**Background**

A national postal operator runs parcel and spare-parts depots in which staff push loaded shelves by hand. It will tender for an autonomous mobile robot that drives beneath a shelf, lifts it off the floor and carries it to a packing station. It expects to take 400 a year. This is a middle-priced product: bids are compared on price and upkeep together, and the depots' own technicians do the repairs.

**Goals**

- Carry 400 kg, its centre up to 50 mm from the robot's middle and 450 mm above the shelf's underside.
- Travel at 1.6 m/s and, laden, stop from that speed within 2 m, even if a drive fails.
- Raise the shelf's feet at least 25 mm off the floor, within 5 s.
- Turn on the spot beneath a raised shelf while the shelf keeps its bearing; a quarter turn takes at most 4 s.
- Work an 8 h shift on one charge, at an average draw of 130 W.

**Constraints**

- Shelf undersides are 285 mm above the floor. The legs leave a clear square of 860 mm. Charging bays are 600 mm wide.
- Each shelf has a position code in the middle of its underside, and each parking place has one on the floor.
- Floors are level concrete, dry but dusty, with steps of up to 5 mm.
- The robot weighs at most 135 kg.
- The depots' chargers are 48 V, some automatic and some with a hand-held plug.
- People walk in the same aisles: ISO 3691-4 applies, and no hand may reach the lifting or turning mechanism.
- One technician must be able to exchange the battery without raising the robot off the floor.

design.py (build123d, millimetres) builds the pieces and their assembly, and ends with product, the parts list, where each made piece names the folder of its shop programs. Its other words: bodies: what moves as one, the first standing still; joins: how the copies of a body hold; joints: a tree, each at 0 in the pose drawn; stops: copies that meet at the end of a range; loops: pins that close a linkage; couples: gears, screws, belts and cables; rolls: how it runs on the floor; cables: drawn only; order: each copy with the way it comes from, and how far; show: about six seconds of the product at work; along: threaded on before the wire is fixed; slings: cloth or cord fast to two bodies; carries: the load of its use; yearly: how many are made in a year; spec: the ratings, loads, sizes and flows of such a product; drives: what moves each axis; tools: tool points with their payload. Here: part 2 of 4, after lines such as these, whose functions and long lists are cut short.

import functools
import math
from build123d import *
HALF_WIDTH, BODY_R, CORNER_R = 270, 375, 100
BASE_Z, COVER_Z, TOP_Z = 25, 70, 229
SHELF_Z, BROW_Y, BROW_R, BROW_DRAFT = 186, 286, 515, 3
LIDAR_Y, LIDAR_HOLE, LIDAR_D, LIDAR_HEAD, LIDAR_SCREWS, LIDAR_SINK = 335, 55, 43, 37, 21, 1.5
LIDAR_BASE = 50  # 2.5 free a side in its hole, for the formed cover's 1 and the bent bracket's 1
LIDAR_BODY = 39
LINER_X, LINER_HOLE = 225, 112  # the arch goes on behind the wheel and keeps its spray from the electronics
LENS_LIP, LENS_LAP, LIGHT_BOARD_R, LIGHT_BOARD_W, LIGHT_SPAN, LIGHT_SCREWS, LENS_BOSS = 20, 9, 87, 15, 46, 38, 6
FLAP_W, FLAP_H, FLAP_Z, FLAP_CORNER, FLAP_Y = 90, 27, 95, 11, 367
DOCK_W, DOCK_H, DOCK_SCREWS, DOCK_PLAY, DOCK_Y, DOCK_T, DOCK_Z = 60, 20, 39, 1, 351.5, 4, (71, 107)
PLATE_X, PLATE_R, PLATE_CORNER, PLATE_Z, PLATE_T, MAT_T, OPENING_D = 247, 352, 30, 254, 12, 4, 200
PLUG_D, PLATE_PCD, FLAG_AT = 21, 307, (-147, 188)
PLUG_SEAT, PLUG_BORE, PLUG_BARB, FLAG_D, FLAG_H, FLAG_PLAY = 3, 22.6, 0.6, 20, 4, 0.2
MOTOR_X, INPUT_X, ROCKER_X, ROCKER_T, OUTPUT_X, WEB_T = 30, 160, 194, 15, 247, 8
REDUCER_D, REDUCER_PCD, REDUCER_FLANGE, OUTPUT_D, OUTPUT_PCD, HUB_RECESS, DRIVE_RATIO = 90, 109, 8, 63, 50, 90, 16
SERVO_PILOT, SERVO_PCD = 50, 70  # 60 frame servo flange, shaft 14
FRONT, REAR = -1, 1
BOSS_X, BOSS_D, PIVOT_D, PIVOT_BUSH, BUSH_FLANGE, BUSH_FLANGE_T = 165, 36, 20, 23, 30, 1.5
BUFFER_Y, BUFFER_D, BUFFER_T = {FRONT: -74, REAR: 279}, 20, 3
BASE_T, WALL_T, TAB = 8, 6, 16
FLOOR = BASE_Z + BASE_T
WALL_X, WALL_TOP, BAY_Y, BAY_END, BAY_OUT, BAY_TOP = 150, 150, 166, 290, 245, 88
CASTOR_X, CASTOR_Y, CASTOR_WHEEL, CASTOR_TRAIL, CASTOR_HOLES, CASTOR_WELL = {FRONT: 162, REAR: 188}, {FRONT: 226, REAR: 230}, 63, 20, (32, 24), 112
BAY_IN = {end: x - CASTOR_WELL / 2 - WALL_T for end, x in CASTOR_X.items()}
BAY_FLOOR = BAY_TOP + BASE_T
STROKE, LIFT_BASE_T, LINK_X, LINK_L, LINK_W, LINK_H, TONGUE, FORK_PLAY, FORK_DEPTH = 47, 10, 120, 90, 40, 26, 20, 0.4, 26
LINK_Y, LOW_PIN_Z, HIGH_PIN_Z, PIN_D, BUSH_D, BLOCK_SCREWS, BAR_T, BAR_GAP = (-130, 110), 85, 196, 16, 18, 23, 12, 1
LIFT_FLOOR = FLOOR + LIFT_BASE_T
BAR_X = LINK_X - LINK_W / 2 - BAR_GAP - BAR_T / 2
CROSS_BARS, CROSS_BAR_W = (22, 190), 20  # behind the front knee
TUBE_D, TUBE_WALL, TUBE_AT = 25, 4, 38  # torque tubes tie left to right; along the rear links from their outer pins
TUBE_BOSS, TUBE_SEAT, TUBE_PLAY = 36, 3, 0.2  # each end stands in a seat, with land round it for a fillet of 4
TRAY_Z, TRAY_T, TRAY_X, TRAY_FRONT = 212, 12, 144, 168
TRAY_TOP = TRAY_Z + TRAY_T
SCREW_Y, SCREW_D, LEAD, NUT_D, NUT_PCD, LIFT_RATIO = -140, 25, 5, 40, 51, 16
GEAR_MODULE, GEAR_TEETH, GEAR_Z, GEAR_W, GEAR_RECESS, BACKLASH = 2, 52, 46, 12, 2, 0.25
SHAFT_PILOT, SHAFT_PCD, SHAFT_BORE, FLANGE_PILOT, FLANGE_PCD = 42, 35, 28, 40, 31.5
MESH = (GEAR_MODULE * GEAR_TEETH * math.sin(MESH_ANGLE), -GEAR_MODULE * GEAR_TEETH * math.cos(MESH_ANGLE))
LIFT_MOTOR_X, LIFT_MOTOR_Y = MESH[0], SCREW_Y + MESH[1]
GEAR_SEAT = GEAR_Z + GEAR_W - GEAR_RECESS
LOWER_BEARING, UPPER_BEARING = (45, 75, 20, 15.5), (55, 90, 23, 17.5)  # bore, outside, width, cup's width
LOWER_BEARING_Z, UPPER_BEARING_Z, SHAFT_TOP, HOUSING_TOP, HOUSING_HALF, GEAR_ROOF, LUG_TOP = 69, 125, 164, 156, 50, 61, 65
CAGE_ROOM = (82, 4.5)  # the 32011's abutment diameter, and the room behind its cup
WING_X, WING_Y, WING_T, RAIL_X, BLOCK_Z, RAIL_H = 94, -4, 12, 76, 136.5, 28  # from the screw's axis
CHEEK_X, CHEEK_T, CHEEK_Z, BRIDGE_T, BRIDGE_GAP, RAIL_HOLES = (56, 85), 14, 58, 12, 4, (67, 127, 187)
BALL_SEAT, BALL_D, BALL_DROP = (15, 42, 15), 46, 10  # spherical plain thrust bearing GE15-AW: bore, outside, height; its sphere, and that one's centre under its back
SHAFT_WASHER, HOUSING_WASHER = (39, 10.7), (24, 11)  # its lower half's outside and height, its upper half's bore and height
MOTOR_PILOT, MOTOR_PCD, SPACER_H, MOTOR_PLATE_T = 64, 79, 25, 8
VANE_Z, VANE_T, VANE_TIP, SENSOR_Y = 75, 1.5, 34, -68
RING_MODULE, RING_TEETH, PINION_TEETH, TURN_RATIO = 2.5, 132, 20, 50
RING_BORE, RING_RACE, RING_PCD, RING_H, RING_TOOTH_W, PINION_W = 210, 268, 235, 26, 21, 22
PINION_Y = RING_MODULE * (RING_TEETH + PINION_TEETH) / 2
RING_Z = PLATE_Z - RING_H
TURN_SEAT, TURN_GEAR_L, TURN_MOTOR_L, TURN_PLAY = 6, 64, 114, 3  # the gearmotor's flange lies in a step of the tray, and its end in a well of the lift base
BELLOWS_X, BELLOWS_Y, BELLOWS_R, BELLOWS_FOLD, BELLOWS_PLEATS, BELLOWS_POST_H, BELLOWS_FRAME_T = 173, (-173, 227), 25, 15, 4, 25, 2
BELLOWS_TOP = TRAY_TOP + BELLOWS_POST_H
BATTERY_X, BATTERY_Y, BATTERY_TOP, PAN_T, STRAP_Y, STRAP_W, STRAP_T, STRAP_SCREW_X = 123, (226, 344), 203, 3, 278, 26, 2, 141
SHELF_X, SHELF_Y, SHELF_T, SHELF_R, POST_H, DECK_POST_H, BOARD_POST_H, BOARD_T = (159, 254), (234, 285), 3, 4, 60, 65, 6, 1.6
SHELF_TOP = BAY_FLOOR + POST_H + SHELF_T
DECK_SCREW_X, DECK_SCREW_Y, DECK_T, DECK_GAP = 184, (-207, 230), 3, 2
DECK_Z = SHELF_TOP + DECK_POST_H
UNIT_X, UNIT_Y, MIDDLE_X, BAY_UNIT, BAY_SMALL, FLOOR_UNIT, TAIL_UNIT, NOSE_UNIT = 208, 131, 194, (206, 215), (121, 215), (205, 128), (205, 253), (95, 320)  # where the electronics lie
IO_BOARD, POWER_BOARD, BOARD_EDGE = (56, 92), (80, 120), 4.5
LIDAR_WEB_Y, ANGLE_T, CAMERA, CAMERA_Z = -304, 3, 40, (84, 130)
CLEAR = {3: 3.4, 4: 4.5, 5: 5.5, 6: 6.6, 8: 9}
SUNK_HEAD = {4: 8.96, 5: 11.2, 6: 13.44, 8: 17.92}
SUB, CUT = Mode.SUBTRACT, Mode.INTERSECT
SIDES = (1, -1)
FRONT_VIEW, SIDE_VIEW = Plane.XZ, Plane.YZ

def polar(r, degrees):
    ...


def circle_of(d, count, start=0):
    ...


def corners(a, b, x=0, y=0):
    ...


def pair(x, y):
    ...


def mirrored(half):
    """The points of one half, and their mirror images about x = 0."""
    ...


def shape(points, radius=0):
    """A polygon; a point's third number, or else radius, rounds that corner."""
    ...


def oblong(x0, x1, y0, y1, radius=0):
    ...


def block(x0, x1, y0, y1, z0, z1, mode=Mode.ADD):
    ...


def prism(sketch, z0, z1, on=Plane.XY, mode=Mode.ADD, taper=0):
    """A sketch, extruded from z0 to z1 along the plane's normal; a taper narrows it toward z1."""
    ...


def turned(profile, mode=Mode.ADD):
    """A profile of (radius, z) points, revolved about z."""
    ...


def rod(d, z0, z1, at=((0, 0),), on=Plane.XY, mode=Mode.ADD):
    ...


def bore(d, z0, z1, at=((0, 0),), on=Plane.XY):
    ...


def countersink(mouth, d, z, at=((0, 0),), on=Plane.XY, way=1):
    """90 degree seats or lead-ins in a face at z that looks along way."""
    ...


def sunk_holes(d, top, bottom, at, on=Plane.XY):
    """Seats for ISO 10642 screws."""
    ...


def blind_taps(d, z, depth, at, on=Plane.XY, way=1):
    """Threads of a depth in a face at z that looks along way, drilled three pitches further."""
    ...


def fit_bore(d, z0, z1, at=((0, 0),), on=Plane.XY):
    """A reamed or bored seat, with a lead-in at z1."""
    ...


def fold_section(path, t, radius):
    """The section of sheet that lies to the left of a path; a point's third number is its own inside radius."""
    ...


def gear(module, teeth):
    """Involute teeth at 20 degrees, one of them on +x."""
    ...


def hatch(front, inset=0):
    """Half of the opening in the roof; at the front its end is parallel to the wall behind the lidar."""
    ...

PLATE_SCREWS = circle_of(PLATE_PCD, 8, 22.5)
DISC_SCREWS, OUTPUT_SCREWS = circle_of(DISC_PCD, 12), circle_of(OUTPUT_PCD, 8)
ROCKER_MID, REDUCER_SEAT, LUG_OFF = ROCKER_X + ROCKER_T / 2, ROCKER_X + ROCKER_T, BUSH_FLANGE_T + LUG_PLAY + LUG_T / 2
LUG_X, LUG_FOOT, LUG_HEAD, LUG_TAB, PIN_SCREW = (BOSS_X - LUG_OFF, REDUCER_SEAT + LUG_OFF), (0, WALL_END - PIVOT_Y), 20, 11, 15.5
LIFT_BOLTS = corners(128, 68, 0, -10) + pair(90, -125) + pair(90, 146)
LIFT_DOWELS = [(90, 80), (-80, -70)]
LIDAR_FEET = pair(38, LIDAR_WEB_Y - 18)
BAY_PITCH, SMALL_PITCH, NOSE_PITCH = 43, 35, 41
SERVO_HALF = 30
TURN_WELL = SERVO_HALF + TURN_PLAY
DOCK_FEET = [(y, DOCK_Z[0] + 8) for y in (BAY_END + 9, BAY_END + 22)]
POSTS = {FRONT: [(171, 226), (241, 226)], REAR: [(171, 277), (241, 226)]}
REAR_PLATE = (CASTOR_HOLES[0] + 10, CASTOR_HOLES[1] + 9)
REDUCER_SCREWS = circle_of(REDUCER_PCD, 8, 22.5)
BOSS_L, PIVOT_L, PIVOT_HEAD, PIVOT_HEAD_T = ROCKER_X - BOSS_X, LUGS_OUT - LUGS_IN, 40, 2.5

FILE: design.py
def make_rear_castor_plate():
    with BuildPart() as p:
        prism(shape(corners(*REAR_PLATE), 8), 0, BASE_T)
        bore(6, 0, BASE_T, corners(*CASTOR_HOLES))
    return p.part


def make_pivot_pin():
    """A screw through its head holds it in the outer lug and keeps it from turning."""
    r, head = PIVOT_D / 2 - PIN_PLAY, PIVOT_HEAD / 2
    with BuildPart() as p:
        turned([(0, PIVOT_HEAD_T), (head - 0.5, PIVOT_HEAD_T), (head, PIVOT_HEAD_T - 0.5), (head, 0), (r, 0), (r, 1 - PIVOT_L), (r - 1, -PIVOT_L), (0, -PIVOT_L)])
        bore(CLEAR[4], 0, PIVOT_HEAD_T, [(PIN_SCREW, 0)])
    return p.part


def make_buffer():
    with BuildPart() as p:
        rod(BUFFER_D, 0, BUFFER_T)
    return p.part


# Lift linkage

PIN_HEAD, PIN_TIP, PIN_PLAY, CLIP_GROOVE, GROOVE_W, CLIP_T, END_PLAY, FORK_R, LEAD_IN = 3, 3, 0.02, 12, 1.35, 1.3, 0.4, 5.5, 1
PIN_GRIP, KNEE_GRIP = LINK_W + END_PLAY, LINK_W + 2 * BAR_GAP + BAR_T + END_PLAY  # the side bar may lie a gap further in, as the weldments fall


def pin(grip):
    """The head stands on z = 0; the groove takes a DIN 6799 clip."""
    r, groove, tip = PIN_D / 2 - PIN_PLAY, -grip - GROOVE_W, -grip - GROOVE_W - PIN_TIP
    with BuildPart() as p:
        turned([(0, PIN_HEAD), (10.5, PIN_HEAD), (11, PIN_HEAD - 0.5), (11, 0), (r, 0), (r, -grip), (CLIP_GROOVE / 2, -grip), (CLIP_GROOVE / 2, groove), (r, groove), (r, tip + 1), (r - 1, tip), (0, tip)])
    return p.part


def make_hinge_pin():
    return pin(PIN_GRIP)


def make_knee_pin():
    return pin(KNEE_GRIP)


def fork_slot(x, way):
    """It flares at the tips of the fork whose pin lies at x."""
    slot, tip = (TONGUE + FORK_PLAY) / 2, LINK_H / 2
    side = [(-2 * LINK_H, slot + LEAD_IN), (-tip, slot + LEAD_IN), (2 * LEAD_IN - tip, slot), (FORK_DEPTH, slot, FORK_R)]
    return shape([(x + way * u, s * v, *r) for s in SIDES for u, v, *r in side[::s]])


def link_outline(boss):
    with BuildSketch() as s:
        SlotCenterPoint((LINK_L / 2, 0), (0, 0), LINK_H)
        if boss:
            with Locations((boss, 0)):
                Circle(TUBE_BOSS / 2)
            fillet([v for v in s.vertices() if abs(v.X - boss) < TUBE_BOSS / 2 and abs(abs(v.Y) - LINK_H / 2) < 0.01], 9)
    return s.sketch


def tongue_flank(side):
    """What the mill takes from one side of a rear link's tongue."""
    shoulder = LINK_L - FORK_DEPTH
    return shape([(shoulder, side * TONGUE / 2, FORK_R), (2 * LINK_L, side * TONGUE / 2), (2 * LINK_L, side * LINK_W), (shoulder, side * LINK_W)])


def link(tongue, boss=0):
    """Along x from a fork at the origin; the pins lie along z. A rear link has a boss for its torque tube, which stands toward -z."""
    with BuildPart() as p:
        prism(link_outline(boss), -LINK_W / 2, LINK_W / 2)
        for x, way in [(0, 1)] if tongue else [(0, 1), (LINK_L, -1)]:
            prism(fork_slot(x, way), -LINK_H, LINK_H, FRONT_VIEW, SUB)
            fit_bore(PIN_D, -LINK_W / 2, LINK_W / 2, [(x, 0)])
            countersink(PIN_D + 1, PIN_D, -LINK_W / 2, [(x, 0)], way=-1)
        if tongue:
            for s in SIDES:
                if boss:
                    prism(tongue_flank(s), -LINK_H, LINK_H, FRONT_VIEW, SUB)
                else:
                    block(LINK_L - FORK_DEPTH, 2 * LINK_L, -LINK_H, LINK_H, s * TONGUE / 2, s * LINK_W, SUB)
            fit_bore(BUSH_D, -TONGUE / 2, TONGUE / 2, [(LINK_L, 0)])
            if not boss:
                countersink(BUSH_D + 1, BUSH_D, -TONGUE / 2, [(LINK_L, 0)], way=-1)
        if boss:
            fit_bore(TUBE_D + TUBE_PLAY, TUBE_SEAT - LINK_W / 2, -LINK_W / 2, [(boss, 0)])
    return p.part


def make_lower_link():
    return link(True)


def make_upper_link():
    return link(False)


# The forks and tongues of a rear pair are milled, and its eyes reamed, after it is welded to its tube


def make_rear_lower_link():
    return link(True, TUBE_AT)


def make_rear_upper_link():
    return link(False, LINK_L - TUBE_AT)


TUBE_HALF, VENT_D = LINK_X - LINK_W / 2 + TUBE_SEAT, 3


def make_torque_tube():
    with BuildPart() as p:
        rod(TUBE_D, -TUBE_HALF, TUBE_HALF, on=SIDE_VIEW)
        bore(TUBE_D - 2 * TUBE_WALL, -TUBE_HALF, TUBE_HALF, on=SIDE_VIEW)
        bore(VENT_D, -TUBE_D, 0)
    return p.part


def pivot_block(height, foot):
    """Seen along its pin, foot on y = 0."""
    eye = LINK_H / 2
    with BuildPart() as p:
        prism(shape(mirrored([(BLOCK_SCREWS + 7, 0), (BLOCK_SCREWS + 7, foot), (eye, foot, 4.5), (eye, height)])), 0, TONGUE)
        rod(LINK_H, 0, TONGUE, [(0, height)])
        chamfer([e for f in p.faces().filter_by(Plane.XY) for e in f.edges()], LEAD_IN)
        fit_bore(BUSH_D, 0, TONGUE, [(0, height)])
    return p.part


LOW_FOOT, HIGH_FOOT, BLOCK_DOWEL, DOWEL_DEPTH = 12, 10, 8, 10


def make_lower_pivot_block():
    with BuildPart() as p:
        add(pivot_block(LOW_PIN_Z - LIFT_FLOOR, LOW_FOOT))
        bore(CLEAR[6], -LOW_FOOT, 0, pair(BLOCK_SCREWS, TONGUE / 2), FRONT_VIEW)
        fit_bore(6, -DOWEL_DEPTH, 0, pair(BLOCK_DOWEL, TONGUE / 2), FRONT_VIEW)
        bore(5.8, -DOWEL_DEPTH - 1, 0, pair(BLOCK_DOWEL, TONGUE / 2), FRONT_VIEW)
    return p.part


def make_upper_pivot_block():
    with BuildPart() as p:
        add(pivot_block(TRAY_Z - HIGH_PIN_Z, HIGH_FOOT))
        bore(6, -HIGH_FOOT, 0, pair(BLOCK_SCREWS, TONGUE / 2), FRONT_VIEW)
    return p.part


LINK_SPAN = LINK_Y[1] - LINK_Y[0]


def make_side_bar():
    with BuildPart() as p:
        prism(oblong(0, LINK_SPAN, -7, 7), 0, BAR_T)
        rod(28, 0, BAR_T, [(0, 0), (LINK_SPAN, 0)])
        fillet([e for e in p.edges().filter_by(Axis.Z) if abs(abs(e.center().Y) - 7) < 0.01], 6)
        fit_bore(BUSH_D, 0, BAR_T, [(0, 0), (LINK_SPAN, 0)])
    return p.part


CROSS_BAR_T = 10


def make_cross_bar():
    with BuildPart() as p:
        Box(2 * BAR_X - BAR_T, CROSS_BAR_W, CROSS_BAR_T)
    return p.part


BLOCK_HOLES = [(s * LINK_X, y + e * BLOCK_SCREWS) for y in LINK_Y for s in SIDES for e in SIDES]
BLOCK_DOWELS = [[(s * LINK_X, y + e * BLOCK_DOWEL) for e in SIDES] for y in LINK_Y for s in SIDES]
MOTOR_RELIEF = (26, 38, 4)  # from x, to y, and deep: the wheel motors dip into it
HOUSING_SCREWS = pair(62, -34) + pair(22, 62)
HOUSING_DOWELS = pair(RAIL_X, WING_Y - WING_T / 2)
SPACERS = [(50, 38), (-70, 38), *pair(45, -44)]
CAMERA_FEET = pair(12, CAMERA / 2 + 20)
TIE_X, TIE_Y, TIE_EYE = (56, 76), 106, 24  # where the wheel motors' cables are tied down
TIE_POSTS = [point for x in TIE_X for point in pair(x, TIE_Y)]
SENSOR_X = CHEEK_X[0] - VANE_T / 2
SENSOR_FEET = [(SENSOR_X + s * 8, SENSOR_Y + 16) for s in SIDES]


def at_screw(points):
    return [(x, y + SCREW_Y) for x, y in points]


def at_motor(points):
    return [(x + LIFT_MOTOR_X, y + LIFT_MOTOR_Y) for x, y in points]


def motor_relief(side):
    x, y, depth = MOTOR_RELIEF
    return oblong(side * x, side * (TRAY_X + 30), -y, y, 9)


LIFT_BASE_PINS = LIFT_DOWELS + at_screw(HOUSING_DOWELS) + [point for points in BLOCK_DOWELS for point in points]


def make_lift_base():
    end, lobe = 161, [(-78, -161, 7), (-78, -192, 8), (-52, -192, 7), (-17, -290, 8), (96, -290, 8), (96, -161, 7)]
    with BuildPart() as p:
        prism(shape([(TRAY_X, -end), (TRAY_X, end), (-TRAY_X, end), (-TRAY_X, -end), *lobe], 8), 0, LIFT_BASE_T)
        prism(shape(corners(TURN_WELL + 4, TURN_WELL, 0, PINION_Y), 4.5), 0, LIFT_BASE_T, mode=SUB)
        bore(34, 0, LIFT_BASE_T)
        for s in SIDES:
            prism(oblong(s * 36, s * 110, -34, 44, 15), 0, LIFT_BASE_T, mode=SUB)
            prism(motor_relief(s), LIFT_BASE_T - MOTOR_RELIEF[2], LIFT_BASE_T, mode=SUB)
        bore(8, 0, LIFT_BASE_T, LIFT_BOLTS)
        bore(6, 0, LIFT_BASE_T, BLOCK_HOLES + at_screw(HOUSING_SCREWS) + at_motor(SPACERS) + LIFT_STOPS)
        bore(4, 0, LIFT_BASE_T, CAMERA_FEET + SENSOR_FEET + TIE_POSTS)
        fit_bore(6, 0, LIFT_BASE_T, LIFT_BASE_PINS)
    return p.part


RING_SCREWS, RING_DOWELS = circle_of(RING_PCD, 12, 15), pair(RING_PCD / 2, 0)
TURN_MOTOR_SCREWS = [(x, y + PINION_Y) for x, y in circle_of(SERVO_PCD, 4, 45)]


TONGUE_X, TONGUE_END = 42, PINION_Y + 32
GUARD_HOLES, GUARD_THREAD = [(PINION_Y + dy, TRAY_T / 2) for dy in (-4, 16)], 6
BELLOWS_POSTS = pair(134, -130) + pair(134, 120)
BALL_Z, BALL_HOLE = TRAY_Z - 7, 30  # the back of the ball seat's lower half
BALL_TOP = BALL_Z + BALL_SEAT[2]


def tray_plan():
    x, y = FLAG_AT
    rear = LINK_Y[1] + 32
    return shape([(-TRAY_X, -TRAY_FRONT, 10), (TRAY_X, -TRAY_FRONT, 10), (TRAY_X, rear, 10), (TONGUE_X + 30, rear, 20), (TONGUE_X, PINION_Y - 20, 20), (TONGUE_X, TONGUE_END, 3),
                  (-TONGUE_X, TONGUE_END, 3), (-TONGUE_X, PINION_Y - 20, 20), (-TONGUE_X - 30, rear, 20), (x + 42, rear, 10), (x + 18, y + 18, 10), (x - 18, y + 18, 10), (x - 18, rear + 16, 10), (-TRAY_X, rear - 10, 10)])


def turn_step():
    half = SERVO_HALF + 1.5
    return oblong(-half, half, PINION_Y - half, TONGUE_END + 20, 6.5)


def make_lift_tray():
    with BuildPart() as p:
        prism(tray_plan(), 0, TRAY_T)
        bore(OPENING_D, 0, TRAY_T)
        prism(turn_step(), 0, TURN_SEAT, mode=SUB)
        fit_bore(SERVO_PILOT, TRAY_T, TURN_SEAT, [(0, PINION_Y)])
        bore(12.5, 0, TRAY_T, [FLAG_AT])
        bore(8, 0, TRAY_T, RING_SCREWS)
        bore(3, 0, TRAY_T, BELLOWS_POSTS)
        fit_bore(6, 0, TRAY_T, RING_DOWELS)
        sunk_holes(6, TRAY_T, 0, BLOCK_HOLES)
        fit_bore(BALL_BORE, BALL_TOP - TRAY_Z, 0, [(0, SCREW_Y)])
        bore(BALL_HOLE, 0, TRAY_T, [(0, SCREW_Y)])
        bore(10, 0, TRAY_T, at_screw(pair(*CHEEK_SCREW)))  # for the key that tightens the cheeks
        sunk_holes(5, TRAY_T, TURN_SEAT, TURN_MOTOR_SCREWS)
        for s in SIDES:
            blind_taps(3, s * TONGUE_X, GUARD_THREAD, GUARD_HOLES, SIDE_VIEW, s)
    return p.part


# Screw unit, about the screw's axis

DUST_SCREWS = corners(42, 42)
GUIDE_SCREWS = [point for s in SIDES for point in corners(13, 13, s * RAIL_X, BLOCK_Z)]
CHEEK_Y = WING_Y + RAIL_H
BRIDGE_Z = TRAY_Z - BRIDGE_GAP - BRIDGE_T
CHEEK_SCREW = (CHEEK_X[0] + 9, CHEEK_Y + CHEEK_T / 2)
HOUSING_BORE, GEAR_ROOM = 69, GEAR_MODULE * (GEAR_TEETH + 4)
CUP_PRESS, CONE_PRESS = 0.04, 0.04
UPPER_SEAT, LOWER_SEAT, BALL_BORE = (bearing[1] - CUP_PRESS for bearing in (UPPER_BEARING, LOWER_BEARING, BALL_SEAT))
LOWER_CUP_TOP = LOWER_BEARING_Z + LOWER_BEARING[2]


def make_lift_housing():
    h, foot = HOUSING_HALF, LIFT_FLOOR
    with BuildPart() as p:
        block(-h, h, -h, h, foot, HOUSING_TOP)
        block(-WING_X, WING_X, WING_Y - WING_T, WING_Y, foot, HOUSING_TOP)
        prism(shape(mirrored([(72, foot), (72, LUG_TOP), (h, LUG_TOP, 6.5), (h, LUG_TOP + 10)])), -WING_Y, h, FRONT_VIEW)
        block(-34, 34, h, 70, foot, LUG_TOP)
        bore(GEAR_ROOM, foot, GEAR_ROOF, [(0, 0), MESH])
        bore(HOUSING_BORE, foot, HOUSING_TOP)
        fit_bore(UPPER_SEAT, UPPER_BEARING_Z, HOUSING_TOP)
        bore(CAGE_ROOM[0], UPPER_BEARING_Z - CAGE_ROOM[1], UPPER_BEARING_Z)
        fit_bore(LOWER_SEAT, LOWER_CUP_TOP, GEAR_ROOF)
        bore(CLEAR[6], foot, LUG_TOP + 0.1, HOUSING_SCREWS)
        fit_bore(6, foot + DOWEL_DEPTH, foot, HOUSING_DOWELS)
        bore(5.8, foot, foot + DOWEL_DEPTH + 1, HOUSING_DOWELS)
        blind_taps(4, HOUSING_TOP, 9, DUST_SCREWS)
        bore(CLEAR[4], -WING_Y, WING_T - WING_Y, GUIDE_SCREWS, FRONT_VIEW)
    return p.part


SHAFT_FLANGE, NUT_DEPTH, LOCK_NUT_T = 66, 43, 10
SHAFT_SCREWS, FLANGE_SCREWS = circle_of(SHAFT_PCD, 6), circle_of(FLANGE_PCD, 6)
NUT_SCREWS = [polar(NUT_PCD / 2, side + step) for side in (0, 180) for step in (-45, 0, 45)]  # DIN 69051, hole pattern 1
SHAFT_SHOULDER, THREAD_Z = UPPER_BEARING_Z + UPPER_BEARING[2], LOWER_BEARING_Z - LOCK_NUT_T


def make_hollow_shaft():
    low, high, pilot, nut = LOWER_BEARING[0] / 2, (UPPER_BEARING[0] + CONE_PRESS) / 2, SHAFT_PILOT / 2 - 0.02, NUT_D / 2
    relief = LOWER_BEARING_Z + 0.5
    with BuildPart() as p:
        turned([(SHAFT_BORE / 2, GEAR_SEAT), (pilot - 0.3, GEAR_SEAT), (pilot, GEAR_SEAT + 0.3), (pilot, THREAD_Z - 0.5), (low, THREAD_Z + 1), (low, relief), (low - 1.2, relief), (low - 1.2, relief + 3), (low, relief + 3),
                (low, LOWER_CUP_TOP + 4), (low + 2.5, LOWER_CUP_TOP + 6.5), (low + 2.5, UPPER_BEARING_Z - 4.5), (high, UPPER_BEARING_Z - 2), (high, SHAFT_SHOULDER, 0.8), (SHAFT_FLANGE / 2, SHAFT_SHOULDER),
                (SHAFT_FLANGE / 2, SHAFT_TOP), (nut + 0.5, SHAFT_TOP), (nut, SHAFT_TOP - 0.5), (nut, SHAFT_TOP - NUT_DEPTH), (SHAFT_BORE / 2, SHAFT_TOP - NUT_DEPTH)])
        blind_taps(4, GEAR_SEAT, 11.5, SHAFT_SCREWS, way=-1)
        blind_taps(6, SHAFT_TOP, 9, NUT_SCREWS)
    return p.part


GEAR_TOP = GEAR_Z + GEAR_W
DRIVE_GEAR_BORE = 16


def spur_gear(pilot, hole, screw, at):
    with BuildPart() as p:
        prism(gear(GEAR_MODULE, GEAR_TEETH), GEAR_Z, GEAR_TOP)
        fit_bore(pilot, GEAR_SEAT, GEAR_TOP)
        bore(hole, GEAR_Z, GEAR_TOP)
        bore(CLEAR[screw], GEAR_Z, GEAR_SEAT, at)
        bore(2 * screw - 0.5, GEAR_Z, GEAR_Z + screw, at)
    return p.part


def make_shaft_gear():
    return spur_gear(SHAFT_PILOT, SHAFT_BORE - 3, 4, SHAFT_SCREWS)


def make_drive_gear():
    return spur_gear(FLANGE_PILOT, DRIVE_GEAR_BORE, 5, FLANGE_SCREWS)


DUST_T, LOWER_DUST_T = 3, 6


def make_upper_dust_ring():
    with BuildPart() as p:
        prism(shape(corners(HOUSING_HALF - 1, HOUSING_HALF - 1), 7), 0, DUST_T)
        bore(SHAFT_FLANGE + 1, 0, DUST_T)
        bore(CLEAR[4], 0, DUST_T, DUST_SCREWS)
    return p.part


def make_lower_dust_ring():
    r = LOWER_SEAT / 2 + 0.05
    with BuildPart() as p:
        turned([(33, 0), (r, 0), (r, LOWER_DUST_T - 0.5), (r - 0.5, LOWER_DUST_T), (33, LOWER_DUST_T)])
    return p.part


MOTOR_SCREWS = circle_of(MOTOR_PCD, 8, 22.5)
MOTOR_PLATE_Z = LIFT_FLOOR + SPACER_H
MOTOR_SEAT = MOTOR_PLATE_Z + MOTOR_PLATE_T


def make_motor_plate():
    """The play of its four screws sets the gears' backlash."""
    with BuildPart() as p:
        prism(shape([(53, -52), (59, 45), (-79, 45), (-79, 26), (-52, -52)], 8), 0, MOTOR_PLATE_T)
        bore(GEAR_ROOM, 0, MOTOR_PLATE_T, [(-MESH[0], -MESH[1])])  # the shaft gear passes here
        fit_bore(MOTOR_PILOT, 0, MOTOR_PLATE_T)
        bore(CLEAR[4], 0, MOTOR_PLATE_T, MOTOR_SCREWS)
        bore(CLEAR[6], 0, MOTOR_PLATE_T, SPACERS)
    return p.part


SCREW_END = (14, 20, 4)  # the ball screw's end: across its flats, along them, and high
# Nothing but the nut places the screw, and nothing but its carriage a cheek: their screws have 0.5 of play a side, and are tightened last, with the lift at the bottom
FLOAT, CHEEK_SEAT, CHEEK_BORE = 0.5, 5.5, 15
SPINDLE_HOLE = 6 + 2 * FLOAT
STUD_NECK, STUD_HEAD, STUD_HEAD_T, STUD_BORE, STUD_SEAT, KEEPER_GAP = 19, 28, 2.5, 11.5, 11, 0.5


def screw_socket():
    w, l, h = SCREW_END
    with BuildSketch() as s:
        SlotOverall(l + 2 * FLOAT, w + 2 * FLOAT)
    return s.sketch


def make_lift_bracket():
    """With its rails it guides the screw and keeps it from turning; it touches the tray only through the ball seat."""
    with BuildPart() as p:
        prism(shape(mirrored([(52, -25, 6), (CHEEK_X[1], CHEEK_Y - 8, 6), (CHEEK_X[1], CHEEK_Y + CHEEK_T + 3, 3)])), 0, BRIDGE_T)
        bore(OPENING_D, 0, BRIDGE_T, [(0, -SCREW_Y)])
        prism(screw_socket(), 0, SCREW_END[2] + 0.5, mode=SUB)
        bore(SPINDLE_HOLE, 0, BRIDGE_T)
        fit_bore(SHAFT_WASHER[0], BALL_Z - BRIDGE_Z, BRIDGE_T)
        bore(8 + 2 * FLOAT, 0, BRIDGE_T, pair(*CHEEK_SCREW))
        bore(CHEEK_BORE, CHEEK_SEAT, BRIDGE_T, pair(*CHEEK_SCREW))
    return p.part


def make_thrust_stud():
    """Its shoulder clamps the ball seat's lower half to the bracket; its head stands clear over the upper half, and keeps the tray from lifting off."""
    journal, neck, head, hole = BALL_SEAT[0] / 2 - 0.03, STUD_NECK / 2, STUD_HEAD / 2, SPINDLE_HOLE / 2
    shoulder, under = SHAFT_WASHER[1], BALL_SEAT[2] + KEEPER_GAP
    top = under + STUD_HEAD_T
    with BuildPart() as p:
        turned([(hole, 1), (journal - 0.5, 1), (journal, 1.5), (journal, shoulder), (neck, shoulder), (neck, under), (head, under), (head, top - 0.5), (head - 0.5, top), (STUD_BORE / 2, top), (STUD_BORE / 2, STUD_SEAT), (hole, STUD_SEAT)])
    return p.part


CHEEK_MID = sum(CHEEK_X) / 2
STOP_H, LIFT_STOPS = CHEEK_Z - LIFT_FLOOR, at_screw(pair(CHEEK_MID, CHEEK_Y + CHEEK_T / 2))  # the cheeks land on them, with 25 left between top plate and covers
VANE_HOLES = [(CHEEK_T / 2, VANE_Z + 4 + s * 5) for s in SIDES]


def make_rail_cheek():
    """x across from its middle, y along its thickness; the other side takes it turned round."""
    half = (CHEEK_X[1] - CHEEK_X[0]) / 2
    with BuildPart() as p:
        block(-half, half, 0, CHEEK_T, CHEEK_Z, BRIDGE_Z)
        bore(4, -CHEEK_T, 0, [(RAIL_X - CHEEK_MID, z) for z in RAIL_HOLES], FRONT_VIEW)
        blind_taps(8, BRIDGE_Z, 16, [(CHEEK_SCREW[0] - CHEEK_MID, CHEEK_T / 2)])
        blind_taps(3, -half, 8, VANE_HOLES, SIDE_VIEW, -1)
    return p.part


def make_sensor_vane():
    """It darkens a limit sensor within 5 mm of each end of the stroke; the motor's absolute encoder sets the ends."""
    with BuildPart() as p:
        prism(shape([(2, VANE_Z - 6), (VANE_TIP, VANE_Z - 6), (VANE_TIP, VANE_Z + 4), (CHEEK_T, VANE_Z + 4), (CHEEK_T, VANE_Z + 14), (2, VANE_Z + 14)], 1), 0, VANE_T)
        bore(CLEAR[3], 0, VANE_T, VANE_HOLES)
    return p.part


SENSOR_PATH = [(SENSOR_Y, VANE_Z + STROKE + 8), (SENSOR_Y, LIFT_FLOOR), (SENSOR_Y + 23, LIFT_FLOOR)]
SENSOR_SCREWS = [(SENSOR_X + s * 9.5, VANE_Z + lift) for lift in (0, STROKE) for s in SIDES]


def make_sensor_bracket():
    with BuildPart() as p:
        prism(fold_section(SENSOR_PATH, ANGLE_T, ANGLE_T), SENSOR_X - 15, SENSOR_X + 15, SIDE_VIEW)
        bore(CLEAR[4], LIFT_FLOOR, LIFT_FLOOR + ANGLE_T, SENSOR_FEET)
        bore(3, -SENSOR_Y - ANGLE_T, -SENSOR_Y, SENSOR_SCREWS, FRONT_VIEW)
    return p.part


# Turntable

KEY_W, KEY_REACH, PINION_BORE, PINION_RECESS = 5, 9.3, 14, 4  # keyway to DIN 6885


def make_pinion():
    with BuildPart() as p:
        prism(gear(RING_MODULE, PINION_TEETH), 0, PINION_W)
        fit_bore(PINION_BORE, PINION_W, 0)
        bore(22, PINION_W - PINION_RECESS, PINION_W)
        block(0, KEY_REACH, -KEY_W / 2, KEY_W / 2, 0, PINION_W, SUB)
    return p.part


def bellows_plan(out=0):
    """The inner edge of the folds, or a line out from it."""
    return oblong(-BELLOWS_X - out, BELLOWS_X + out, BELLOWS_Y[0] - out, BELLOWS_Y[1] + out, BELLOWS_R + out)


def make_bellows_frame():
    """It lies 3 under the top plate and 2.5 round the teeth, too close for a finger."""
    with BuildPart() as p:
        prism(bellows_plan(BELLOWS_FOLD), 0, BELLOWS_FRAME_T)
        bore(RING_MODULE * (RING_TEETH + 4), 0, BELLOWS_FRAME_T)
        bore(RING_MODULE * (PINION_TEETH + 4), 0, BELLOWS_FRAME_T, [(0, PINION_Y)])
        fillet([e for e in p.edges().filter_by(Axis.Z) if math.hypot(e.center().X, e.center().Y - PINION_Y) < PINION_TEETH * RING_MODULE and e.center().Y < PINION_Y - 5], 3)
        bore(20, 0, BELLOWS_FRAME_T, [FLAG_AT])
        bore(CLEAR[3] + 0.6, 0, BELLOWS_FRAME_T, BELLOWS_POSTS)
    return p.part


GUARD_T, GUARD_R, GUARD_Y, GUARD_TOP = 1.5, 3, PINION_Y - 23, BELLOWS_TOP - 1
GUARD_PATH = [(-TONGUE_X, GUARD_Y), (-TONGUE_X, TONGUE_END + 0.3), (TONGUE_X, TONGUE_END + 0.3), (TONGUE_X, GUARD_Y)]


def make_pinion_guard():
    """It also keeps the bellows from being pushed into the teeth."""
    with BuildPart() as p:
        prism(fold_section(GUARD_PATH, GUARD_T, GUARD_R), TRAY_Z, GUARD_TOP)
        block(-BODY_R, BODY_R, 0, PINION_Y - 10, TRAY_Z, TRAY_TOP + 1, SUB)
        bore(CLEAR[3] + 0.4, -BODY_R, BODY_R, [(y, TRAY_Z + z) for y, z in GUARD_HOLES], SIDE_VIEW)
    return p.part


def make_home_flag():
    with BuildPart() as p:
        turned([(2.5, 0), (FLAG_D / 2 - 0.5, 0), (FLAG_D / 2, 0.5), (FLAG_D / 2, FLAG_H), (2.5, FLAG_H)])
    return p.part


# Brackets, trays and deck

CAMERA_PATH = [(CAMERA / 2, CAMERA_Z[1] + 18), (CAMERA / 2, LIFT_FLOOR), (CAMERA / 2 + 28, LIFT_FLOOR)]
CAMERA_SCREWS = [point for z in CAMERA_Z for point in pair(13, z)]

def make_camera_bracket():
    with BuildPart() as p:
        prism(fold_section(CAMERA_PATH, ANGLE_T, ANGLE_T), -CAMERA / 2, CAMERA / 2, SIDE_VIEW)
        bore(CLEAR[4], LIFT_FLOOR, LIFT_FLOOR + ANGLE_T, CAMERA_FEET)
        bore(CLEAR[3], -CAMERA / 2 - ANGLE_T, -CAMERA / 2, CAMERA_SCREWS, FRONT_VIEW)
    return p.part


LIDAR_Z = SHELF_Z - LIDAR_BODY
LIDAR_PATH = [(LIDAR_WEB_Y - 30, FLOOR), (LIDAR_WEB_Y, FLOOR), (LIDAR_WEB_Y, LIDAR_Z), (-LIDAR_Y - LIDAR_BASE / 2, LIDAR_Z)]
LIDAR_HOLES, LIDAR_DOWELS = corners(LIDAR_SCREWS, LIDAR_SCREWS, 0, -LIDAR_Y), pair(LIDAR_SCREWS, -LIDAR_Y)


def make_lidar_bracket():
    """The lidar stays on it when the cover comes off; two dowels keep it where it was calibrated."""
    with BuildPart() as p:
        prism(fold_section(LIDAR_PATH, ANGLE_T, ANGLE_T), -48, 48, SIDE_VIEW)
        prism(shape(mirrored([(48, 0), (48, 60), (28, 100), (28, SHELF_Z)])), 0, BODY_R, FRONT_VIEW, CUT)
        bore(CLEAR[5], FLOOR, FLOOR + ANGLE_T, LIDAR_FEET)
        bore(3, LIDAR_Z - ANGLE_T, LIDAR_Z, LIDAR_HOLES)
        fit_bore(3, LIDAR_Z - ANGLE_T, LIDAR_Z, LIDAR_DOWELS)
        bore(28, LIDAR_Z - ANGLE_T, LIDAR_Z, [(0, -LIDAR_Y)])
    return p.part


PAD_T, PAD_SQUEEZE = 6, 2
STRAP_Z = BATTERY_TOP + PAD_T - PAD_SQUEEZE
STRAP_PATH = [(-STRAP_SCREW_X - 8, BAY_FLOOR), (-BATTERY_X - 1, BAY_FLOOR), (-BATTERY_X - 1, STRAP_Z), (BATTERY_X + 1, STRAP_Z), (BATTERY_X + 1, BAY_FLOOR), (STRAP_SCREW_X + 8, BAY_FLOOR)]


def make_battery_strap():
    """With the rear cover, this strap and the dock bracket off, the battery lifts 20 over the lip of its pan and comes out rearward through the skirt's notch."""
    with BuildPart() as p:
        prism(fold_section(STRAP_PATH, STRAP_T, STRAP_T), -STRAP_W / 2, STRAP_W / 2, FRONT_VIEW)
        bore(CLEAR[5] + 0.5, BAY_FLOOR, BAY_FLOOR + STRAP_T, pair(STRAP_SCREW_X, 0))
    return p.part


def make_battery_pad():
    with BuildPart() as p:
        prism(shape(corners(BATTERY_X - 8, STRAP_W / 2), 4), 0, PAD_T)
    return p.part


DOCK_LEG, DOCK_KNEE = BAY_IN[REAR] + WALL_T + DOCK_T, 324
DOCK_PATH = mirrored([(DOCK_LEG, BAY_END + 2), (DOCK_LEG, DOCK_KNEE), (DOCK_LEG + DOCK_KNEE - DOCK_Y, DOCK_Y)])
DOCK_HOLES = pair(DOCK_SCREWS, FLAP_Z)


def make_dock_bracket():
    """It leads the charger's push into the frame."""
    with BuildPart() as p:
        prism(fold_section(DOCK_PATH, DOCK_T, DOCK_T), *DOCK_Z)
        bore(CLEAR[4], -DOCK_Y, DOCK_T - DOCK_Y, DOCK_HOLES, FRONT_VIEW)
        for s in SIDES:
            bore(CLEAR[5], s * DOCK_LEG, s * (DOCK_LEG - DOCK_T), DOCK_FEET, SIDE_VIEW)
    return p.part


SHELF_PATH = [(SHELF_X[0], SHELF_TOP + 15), (SHELF_X[0], SHELF_TOP - SHELF_T), (SHELF_X[1], SHELF_TOP - SHELF_T)]
CASE_HOLES, RADIO_HOLES = (30, 62), (16, 44)


def board_holes(size, x=0, y=0):
    return corners(size[0] / 2 - BOARD_EDGE, size[1] / 2 - BOARD_EDGE, x, y)


def deck_feet(side):
    return [(DECK_SCREW_X, side * y) for y in DECK_SCREW_Y]


DECK_SCREWS = [point for y in DECK_SCREW_Y for point in pair(DECK_SCREW_X, y)]
LEFT_TAPS = deck_feet(1) + corners(*CASE_HOLES, UNIT_X, UNIT_Y) + corners(*CASE_HOLES, UNIT_X, -UNIT_Y) + corners(*RADIO_HOLES, MIDDLE_X)
RIGHT_TAPS = deck_feet(-1) + corners(*CASE_HOLES, UNIT_X, UNIT_Y) + board_holes(IO_BOARD, MIDDLE_X) + board_holes(POWER_BOARD, UNIT_X, -UNIT_Y)
TAIL_HOLES = [(TAIL_UNIT[0] + s * SMALL_PITCH, TAIL_UNIT[1]) for s in SIDES]


def tray_holes(side):
    return [(x, side * end * y) for end, points in POSTS.items() for x, y in points]


def electronics_tray(side, threads):
    """As it lies on the left; the right one is turned half round."""
    low, (inner, outer), (front, rear) = SHELF_TOP - SHELF_T, SHELF_X, SHELF_Y
    with BuildPart() as p:
        prism(fold_section(SHELF_PATH, SHELF_T, SHELF_R), -rear, rear, FRONT_VIEW)
        prism(shape([(inner - 10, -side * front), (outer, -side * front), (outer, side * (rear - 35), 8), (outer - 32, side * rear, 8), (inner - 10, side * rear)]), low, TOP_Z, mode=CUT)
        prism(oblong(LINER_X - 2, BODY_R, -63, 63, 2), low, SHELF_TOP, mode=SUB)
        bore(CLEAR[4], low, SHELF_TOP, tray_holes(side))
        bore(3, low, SHELF_TOP, threads)
    return p.part


def make_left_tray():
    with BuildPart() as p:
        add(electronics_tray(1, LEFT_TAPS))
        bore(4, SHELF_TOP - SHELF_T, SHELF_TOP, TAIL_HOLES)
    return p.part


def make_right_tray():
    return electronics_tray(-1, RIGHT_TAPS)


def make_deck():
    with BuildPart() as p:
        prism(hatch(True, DECK_GAP), 0, DECK_T)
        prism(Rot(0, 0, 180) * hatch(False, DECK_GAP), 0, DECK_T)
        prism(bellows_plan(-1), 0, DECK_T, mode=SUB)
        bore(CLEAR[3] + 0.6, 0, DECK_T, DECK_SCREWS)
    return p.part


# Where the boards' sockets stand
POWER_PLUGS = {"battery": (-20, -49), "24 V": (26, -49), "12 V": (26, -35), "precharge": (30, -21), "pilot": (-30, 15), "socket": (26, 1), "dock": (26, 29), "charge port": (-22, 51)}
IO_PLUGS = {"24 V": (20, -30), "safety": (20, -10), "bus": (22, 20), "battery": (22, 32), "front": (-22, 24), "rear": (-22, 8), "home": (-22, -4), "upper limit": (-22, -16), "lower limit": (-22, -28)}
LIGHT_PLUG = (LIGHT_BOARD_R - 1.6, 0)
INLET_PEGS = (3.2, 8)  # of a four-pole Mega-Fit header, from the middle of its pins


def board(size):
    with BuildPart() as p:
        prism(shape(corners(size[0] / 2, size[1] / 2), 2), 0, BOARD_T)
        bore(3.2, 0, BOARD_T, board_holes(size))
    return p.part


def make_io_board():
    return board(IO_BOARD)


def make_power_board():
    with BuildPart() as p:
        add(board(POWER_BOARD))
        bore(3, 0, BOARD_T, [(x + INLET_PEGS[0], y + s * INLET_PEGS[1]) for x, y in (POWER_PLUGS["socket"], POWER_PLUGS["dock"]) for s in SIDES])
    return p.part


# Bought parts: standard ones at their catalogue sizes, units as outlines with their mounting faces

CAP_HEAD = {3: (5.5, 2.5), 4: (7, 3), 5: (8.5, 4), 6: (10, 5), 8: (13, 6)}  # head and key
BUTTON_HEAD = {3: (5.7, 1.65, 2), 4: (7.6, 2.2, 2.5), 5: (9.5, 2.75, 3), 8: (14, 4.4, 5)}
SUNK_KEY = {4: 2.5, 5: 3, 6: 4, 8: 5}


def hexagon(across, z0, z1, mode=Mode.ADD):
    prism(shape(circle_of(across / math.cos(math.pi / 6), 6)), z0, z1, mode=mode)


def shank(d, length):
    return [(0, -length), (d / 2 - 0.1 * d, -length), (d / 2, 0.1 * d - length)]


@functools.cache
def make_screw(name):
    """An ISO 4762, 7380 or 10642 screw or a tapping screw, by its catalogue name."""
    kind, size = name.split()
    d, length = (float(v) for v in size.lstrip("M").split("x"))
    with BuildPart() as p:
        if kind == "ISO4762":
            head, key = CAP_HEAD[d]
            turned([*shank(d, length), (d / 2, 0), (head / 2, 0), (head / 2, 0.9 * d), (head / 2 - 0.1 * d, d), (0, d)])
            hexagon(key, 0.45 * d, d, SUB)
        elif kind == "ISO7380":
            head, high, key = BUTTON_HEAD[d]
            turned([*shank(d, length), (d / 2, 0), (head / 2, 0), (head / 2, 0.15 * high), (0.4 * head, 0.65 * high), (0.24 * head, high), (0, high)])
            hexagon(key, 0.3 * high, high, SUB)
        elif kind == "ISO10642":
            turned([*shank(d, length), (d / 2, (d - SUNK_HEAD[d]) / 2), (SUNK_HEAD[d] / 2, 0), (0, 0)])
            hexagon(SUNK_KEY[d], -0.42 * d, 0, SUB)
        else:
            turned([(0, -length), (0.15 * d, -length), (d / 2, 0.8 * d - length), (d / 2, 0), (0.95 * d, 0), (0.95 * d, 0.5 * d), (0.6 * d, 0.83 * d), (0, 0.83 * d)])
            block(-d / 2, d / 2, -0.25, 0.25, 0.4 * d, d, SUB)
            block(-0.25, 0.25, -d / 2, d / 2, 0.4 * d, d, SUB)
    return p.part


def make_tube(outside, inside, length):
    """A bush, spacer or washer."""
    with BuildPart() as p:
        rod(outside, 0, length)
        bore(inside, 0, length)
    return p.part


def make_flanged_bush():
    with BuildPart() as p:
        rod(BUSH_FLANGE, 0, BUSH_FLANGE_T)
        rod(PIVOT_BUSH, -ROCKER_T, 0)
        bore(PIVOT_D, -ROCKER_T, BUSH_FLANGE_T)
    return p.part


def make_ball_seat_outer():
    """The upper half."""
    with BuildPart() as p:
        rod(BALL_SEAT[1], BALL_SEAT[2] - HOUSING_WASHER[1], BALL_SEAT[2])
        bore(HOUSING_WASHER[0], 0, BALL_SEAT[2])
        with Locations((0, 0, -BALL_DROP)):
            Sphere(BALL_D / 2 + 0.02, mode=SUB)
    return p.part


def make_ball_seat_inner():
    """The lower half."""
    with BuildPart() as p:
        rod(SHAFT_WASHER[0] - 0.05, 0, SHAFT_WASHER[1])
        with Locations((0, 0, -BALL_DROP)):
            Sphere(BALL_D / 2, mode=CUT)
        bore(BALL_SEAT[0], 0, BALL_SEAT[2])
    return p.part


def make_dowel(d, length):
    with BuildPart() as p:
        rod(d, 0, length)
        chamfer(p.edges().filter_by(GeomType.CIRCLE), d / 10)
    return p.part


def make_diamond_pin():
    """Its head is relieved along x, toward the round pin."""
    with BuildPart() as p:
        turned([(0, 0), (2.4, 0), (3.02, 0.6), (3.02, 7.52), (3.5, 8), (0, 8)])
        prism(shape(mirrored([(0.5, 2.95), (2.2, 0), (0.5, -2.95)])), 8, 16)
        chamfer(p.faces().sort_by(Axis.Z)[-1].edges(), 0.5)
    return p.part


def make_nut(d, across, high):
    with BuildPart() as p:
        hexagon(across, 0, high)
        bore(d, 0, high)
    return p.part


STUD = 6


def make_standoff(d, high):
    with BuildPart() as p:
        hexagon(2 * d - 1, 0, high)
        rod(d, -STUD, 0)
        bore(d, high - min(high - 1, 10), high)
    return p.part


def make_tie_post():
    with BuildPart() as p:
        hexagon(8, 0, TIE_EYE - 5)
        rod(4, -STUD, 0)
        rod(11, -2, 2, [(0, TIE_EYE)], FRONT_VIEW)
        bore(7.5, -2, 2, [(0, TIE_EYE)], FRONT_VIEW)
    return p.part


def make_clip():
    """DIN 6799 12, open toward -x."""
    with BuildPart() as p:
        rod(23, 0, CLIP_T)
        bore(CLIP_GROOVE, 0, CLIP_T)
        prism(shape([(0, 5.3), (-4, 5.3), (-12, 8), (-12, -8), (-4, -5.3), (0, -5.3)]), 0, CLIP_T, mode=SUB)
    return p.part


KEY_L, MOTOR_KEY_X, PINION_KEY_Z = 16, INPUT_X + 13, 1


def key_seat(z, mode=Mode.ADD):
    block(KEY_REACH - 0.3 - KEY_W, KEY_REACH - 0.3, -KEY_W / 2, KEY_W / 2, z, z + KEY_L, mode)


def make_key():
    with BuildPart() as p:
        key_seat(0)
    return p.part


CASTOR_PLATE_T, CASTOR_RACE = 5, 12
CASTOR_Z = BAY_TOP - CASTOR_PLATE_T


def make_castor_mount():
    with BuildPart() as p:
        prism(shape(corners(CASTOR_HOLES[0] + 10, CASTOR_HOLES[1] + 10), 10), CASTOR_Z, BAY_TOP)
        rod(54, CASTOR_Z - 6, CASTOR_Z)
        rod(20, CASTOR_Z - CASTOR_RACE, CASTOR_Z)
        bore(CLEAR[6], CASTOR_Z, BAY_TOP, corners(*CASTOR_HOLES))
    return p.part


def make_castor_fork():
    top, hub = CASTOR_Z - 6.1, CASTOR_WHEEL / 2
    with BuildPart() as p:
        rod(54, top - 10, top)
        bore(20.1, CASTOR_Z - CASTOR_RACE - 0.1, top)
        for s in SIDES:
            prism(shape([(-15, top - 8), (CASTOR_TRAIL - 9, hub - 10, 8), (CASTOR_TRAIL + 12, hub - 10, 8), (15, top - 8)]), s * 17, s * 21, SIDE_VIEW)
        rod(12, -21, 21, [(CASTOR_TRAIL, hub)], SIDE_VIEW)
    return p.part


def make_castor_wheel():
    with BuildPart() as p:
        turned([(6.05, -16.8), (14, -16.8), (14, -15), (CASTOR_WHEEL / 2, -15, 7), (CASTOR_WHEEL / 2, 15, 7), (14, 15), (14, 16.8), (6.05, 16.8)])
    return p.part


SERVO_SCREWS = circle_of(SERVO_PCD, 4, 45)
MOTOR_PLUGS, PLUG_REACH, ROTOR_D, ROTOR_X = (42, 62), 40, 30, (INPUT_X - 72, INPUT_X - 16)


def make_wheel_motor():
    with BuildPart() as p:
        prism(shape(corners(30, 30), 3), MOTOR_X, INPUT_X)
        bore(13, MOTOR_X, INPUT_X - 8, circle_of(SERVO_PCD + 3, 4, 45))
        with BuildPart(mode=SUB):
            for x, y in circle_of(SERVO_PCD + 14, 4, 45):
                block(x - 6, x + 6, y - 6, y + 6, MOTOR_X, INPUT_X - 8)
        rod(SERVO_PILOT - 0.03, INPUT_X, INPUT_X + 3)
        rod(14, 29, PLUG_REACH, [(0, z) for z in MOTOR_PLUGS], SIDE_VIEW)
        bore(CLEAR[5], INPUT_X - 8, INPUT_X, SERVO_SCREWS)
        bore(14.1, ROTOR_X[1], INPUT_X + 3)
        bore(ROTOR_D + 1, ROTOR_X[0] - 0.1, ROTOR_X[1] + 0.1)
    return p.part


def make_wheel_motor_shaft():
    with BuildPart() as p:
        rod(ROTOR_D, *ROTOR_X)
        rod(14, ROTOR_X[1], INPUT_X + 30)
        key_seat(MOTOR_KEY_X, SUB)
    return p.part


CARRIER_X = OUTPUT_X - 25


def make_reducer_case():
    with BuildPart() as p:
        prism(shape(corners(31, 31), 4), INPUT_X, INPUT_X + 12)
        rod(REDUCER_D - 2, INPUT_X + 12, ROCKER_X)
        rod(REDUCER_D - 0.03, ROCKER_X, OUTPUT_X - 6)
        rod(118, REDUCER_SEAT, REDUCER_SEAT + REDUCER_FLANGE)
        bore(CLEAR[5], REDUCER_SEAT, REDUCER_SEAT + REDUCER_FLANGE, REDUCER_SCREWS)
        bore(SERVO_PILOT, INPUT_X, INPUT_X + 3.5)
        bore(22.1, INPUT_X, INPUT_X + 9)
        bore(26.1, INPUT_X + 8.9, CARRIER_X)
        bore(OUTPUT_D + 0.07, CARRIER_X - 0.1, OUTPUT_X)
        bore(5, INPUT_X, INPUT_X + 10, SERVO_SCREWS)
    return p.part


def make_reducer_input():
    with BuildPart() as p:
        rod(22, INPUT_X + 4, INPUT_X + 9)
        rod(26, INPUT_X + 9, CARRIER_X - 0.1)
        bore(14.02, INPUT_X + 4, INPUT_X + 31)
        block(0, KEY_REACH, -KEY_W / 2, KEY_W / 2, INPUT_X + 4, INPUT_X + 31, SUB)
    return p.part


def make_reducer_output():
    with BuildPart() as p:
        rod(OUTPUT_D - 0.03, CARRIER_X, OUTPUT_X)
        bore(31.5, OUTPUT_X - 6, OUTPUT_X)
        bore(6, OUTPUT_X - 11, OUTPUT_X, OUTPUT_SCREWS)
    return p.part


ANGLE_Z, ANGLE_HALF, ANGLE_REACH = 149, 32, 55  # the bevel stage: its input's axis, half its case, and its face for the motor
SERVO_L = INPUT_X - MOTOR_X
GLAND_Z, GLAND_Y, GLAND_REACH = ANGLE_Z + SERVO_HALF + 8, 12, 135


def make_lift_motor():
    """A right-angle gear stands on the motor plate; its motor, as long as the wheels', lies toward -x."""
    with BuildPart() as p:
        rod(MOTOR_PILOT - 0.03, GEAR_TOP + 4, MOTOR_SEAT)
        rod(86, MOTOR_SEAT, MOTOR_SEAT + 9)
        rod(70, MOTOR_SEAT, ANGLE_Z - ANGLE_HALF)
        prism(shape(corners(ANGLE_HALF, ANGLE_HALF), 5), ANGLE_Z - ANGLE_HALF, ANGLE_Z + ANGLE_HALF)
        rod(2 * SERVO_HALF - 2, -ANGLE_REACH, -ANGLE_HALF, [(0, ANGLE_Z)], SIDE_VIEW)
        prism(shape(corners(SERVO_HALF, SERVO_HALF, 0, ANGLE_Z), 7), -ANGLE_REACH - SERVO_L, -ANGLE_REACH, SIDE_VIEW)
        for s in SIDES:
            block(-GLAND_REACH, 30 - GLAND_REACH, s * GLAND_Y - 8, s * GLAND_Y + 8, ANGLE_Z, GLAND_Z + 8)
        bore(FLANGE_PILOT + 0.07, GEAR_TOP, MOTOR_SEAT + 0.1)
        bore(4, MOTOR_SEAT, MOTOR_SEAT + 9, MOTOR_SCREWS)
    return p.part


def make_lift_motor_flange():
    with BuildPart() as p:
        rod(FLANGE_PILOT - 0.03, GEAR_SEAT, MOTOR_SEAT)
        bore(5, GEAR_SEAT, GEAR_SEAT + 9, FLANGE_SCREWS)
    return p.part


TURN_PLUGS, TURN_FACE = (62, 86), TRAY_Z + TURN_SEAT


def make_turn_motor():
    joint = TURN_FACE - TURN_GEAR_L
    with BuildPart() as p:
        prism(shape(corners(SERVO_HALF, SERVO_HALF), 3), TURN_FACE - 16, TURN_FACE)
        rod(2 * SERVO_HALF, joint, TURN_FACE - 16)
        prism(shape(corners(SERVO_HALF, SERVO_HALF), 7), joint - TURN_MOTOR_L, joint)
        rod(SERVO_PILOT - 0.04, TURN_FACE, TURN_FACE + 3)
        rod(14, SERVO_HALF - 1, PLUG_REACH, [(0, z) for z in TURN_PLUGS], SIDE_VIEW)
        bore(20.1, TURN_FACE - 20.1, TURN_FACE + 3)
        bore(5, TURN_FACE - 12, TURN_FACE, SERVO_SCREWS)
    return p.part


SHAFT_END = PINION_W - PINION_RECESS - 0.5


def make_turn_motor_shaft():
    with BuildPart() as p:
        rod(20, TURN_FACE - RING_Z - 20, 0)
        rod(PINION_BORE - 0.02, 0, SHAFT_END)
        key_seat(PINION_KEY_Z, SUB)
        bore(5, SHAFT_END - 12, SHAFT_END)
    return p.part


RING_SEAT = 17


def make_inner_ring():
    with BuildPart() as p:
        rod(RING_RACE, 0, RING_H)
        bore(RING_BORE, 0, RING_H)
        bore(CLEAR[8], 0, RING_H, RING_SCREWS)
        bore(14, RING_SEAT, RING_H, RING_SCREWS)
        bore(6, 0, 9, RING_DOWELS)
    return p.part


def make_outer_ring():
    with BuildPart() as p:
        prism(gear(RING_MODULE, RING_TEETH), 0, RING_TOOTH_W)
        rod(PLATE_PCD + 15, 0, RING_H)
        bore(RING_RACE + 0.1, 0, RING_H)
        bore(8, 0, RING_H, PLATE_SCREWS)
    return p.part


def race(bearing):
    """The cup's raceway: its radius at the small and at the large end."""
    d, outside, width, cup = bearing
    return outside / 2 - 0.45 * (outside - d) / 2, outside / 2 - 0.2 * (outside - d) / 2


def make_cup(bearing):
    (small, large), outside, cup = race(bearing), bearing[1] / 2, bearing[3]
    with BuildPart() as p:
        turned([(small, 0), (outside, 0, 1), (outside, cup), (large, cup)])
    return p.part


def make_cone(bearing):
    """The inner ring with its rollers."""
    (small, large), (d, outside, width, cup) = race(bearing), bearing
    with BuildPart() as p:
        turned([(d / 2, 0), (d / 2 + 4.5, 0), (d / 2 + 4.5, 1), (small + (large - small) / cup - 0.03, 1), (large - 0.03, cup), (large - 1, cup + 2), (d / 2 + 7.5, cup + 2), (d / 2 + 7.5, width), (d / 2, width, 1)])
    return p.part


def make_lock_nut():
    with BuildPart() as p:
        turned([(22.5, 0), (32.5, 0), (32.5, 7), (29, LOCK_NUT_T), (22.5, LOCK_NUT_T)])
        with PolarLocations(32.5, 4):
            Box(5, 6, 3 * LOCK_NUT_T, mode=SUB)
    return p.part


NUT_FLANGE, NUT_FOOT = 10, SHAFT_TOP - 41


def make_ball_nut():
    with BuildPart() as p:
        rod(NUT_D - 0.03, NUT_FOOT, SHAFT_TOP)
        rod(62, SHAFT_TOP, SHAFT_TOP + NUT_FLANGE)
        block(-40, 40, -24, 24, NUT_FOOT, SHAFT_TOP + NUT_FLANGE, CUT)
        bore(SCREW_D + 0.1, NUT_FOOT, SHAFT_TOP + NUT_FLANGE)
        bore(CLEAR[6], SHAFT_TOP, SHAFT_TOP + NUT_FLANGE, NUT_SCREWS)
    return p.part


OVERRUN = 2


def make_ball_screw():
    """Its collar meets the nut just past the top of the stroke."""
    (w, l, h), collar = SCREW_END, NUT_FOOT - STROKE - OVERRUN
    with BuildPart() as p:
        rod(SCREW_D, collar, BRIDGE_Z)
        rod(SHAFT_BORE - 0.6, collar - 3, collar)
        with BuildSketch(Plane.XY.offset(BRIDGE_Z)):
            SlotOverall(l - 0.1, w - 0.1)
        extrude(amount=h)
        bore(6, BRIDGE_Z + h - 16, BRIDGE_Z + h)
    return p.part


RAIL_SEAT = 9.5


def make_guide_rail():
    """It lies on y = 0 and stands out toward -y."""
    with BuildPart() as p:
        prism(shape(mirrored([(7.5, 0), (7.5, -5), (5.5, -7), (5.5, -9.5), (7.5, -11.5), (7.5, -15)])), CHEEK_Z + 1, BRIDGE_Z - 1)
        bore(CLEAR[4], 0, 15, [(0, z) for z in RAIL_HOLES], FRONT_VIEW)
        bore(7.5, RAIL_SEAT, 15, [(0, z) for z in RAIL_HOLES], FRONT_VIEW)
    return p.part


def make_guide_block():
    with BuildPart() as p:
        block(-17, 17, -RAIL_H, -4.3, -20, 20)
        block(-16.5, 16.5, 0.5 - RAIL_H, -4.3, -30.5, 30.5)
        prism(shape(mirrored([(7.55, 0), (7.55, -5.02), (5.55, -7.02), (5.55, -9.48), (7.55, -11.48), (7.55, -15.05)])), -31, 31, mode=SUB)
        bore(4, RAIL_H - 5.5, RAIL_H, corners(13, 13), FRONT_VIEW)
    return p.part


def make_slot_sensor():
    """It stands on y = 0; the vane passes along z."""
    with BuildPart() as p:
        block(-13, 13, -3, 0, -3.5, 3.5)
        block(-6.5, 6.5, -22, 0, -3.5, 3.5)
        block(-2.5, 2.5, -22, -11, -4, 4, SUB)
        bore(CLEAR[3], 0, 3, pair(9.5, 0), FRONT_VIEW)
    return p.part


def make_bellows():
    """With the lift down it stands 22 high. The stroke draws it out to 69, and the six leaves between its end folds to 50 degrees."""
    foot, leaves = DECK_Z + DECK_T, 2 * BELLOWS_PLEATS
    cloth = (BELLOWS_TOP - foot) / (2 * leaves - 1)
    with BuildPart() as p:
        prism(bellows_plan(BELLOWS_FOLD) - bellows_plan(), foot, BELLOWS_TOP)
        for k in range(leaves - 1):
            z, shift = foot + (2 * k + 1) * cloth, cloth * (-1) ** k
            prism(bellows_plan(BELLOWS_FOLD + shift) - bellows_plan(shift), z, z + cloth, mode=SUB)
    return p.part


HOME_L = 45


def make_home_sensor():
    with BuildPart() as p:
        rod(12, -HOME_L, 0)
    return p.part


CAMERA_H, CAMERA_LENS, CAMERA_SOCKETS = 36, 16, {"data": (0, -CAMERA / 2, -12, (0, -1, 0))}


def make_camera():
    """It looks along +z and hangs on its +y face."""
    with BuildPart() as p:
        prism(shape(corners(CAMERA / 2, CAMERA / 2), 3), -CAMERA_H / 2, CAMERA_H / 2)
        rod(24, 0, CAMERA_H / 2 + CAMERA_LENS)
        bore(18, CAMERA_H / 2 + CAMERA_LENS - 2, CAMERA_H / 2 + CAMERA_LENS)
        bore(3, -CAMERA / 2, 7 - CAMERA / 2, pair(13, 0), FRONT_VIEW)
        socket_blocks(CAMERA_SOCKETS)
    return p.part


LIDAR_CAP, LIDAR_PLUG, LIDAR_PLUGS = 7, 8, pair(6, 0)
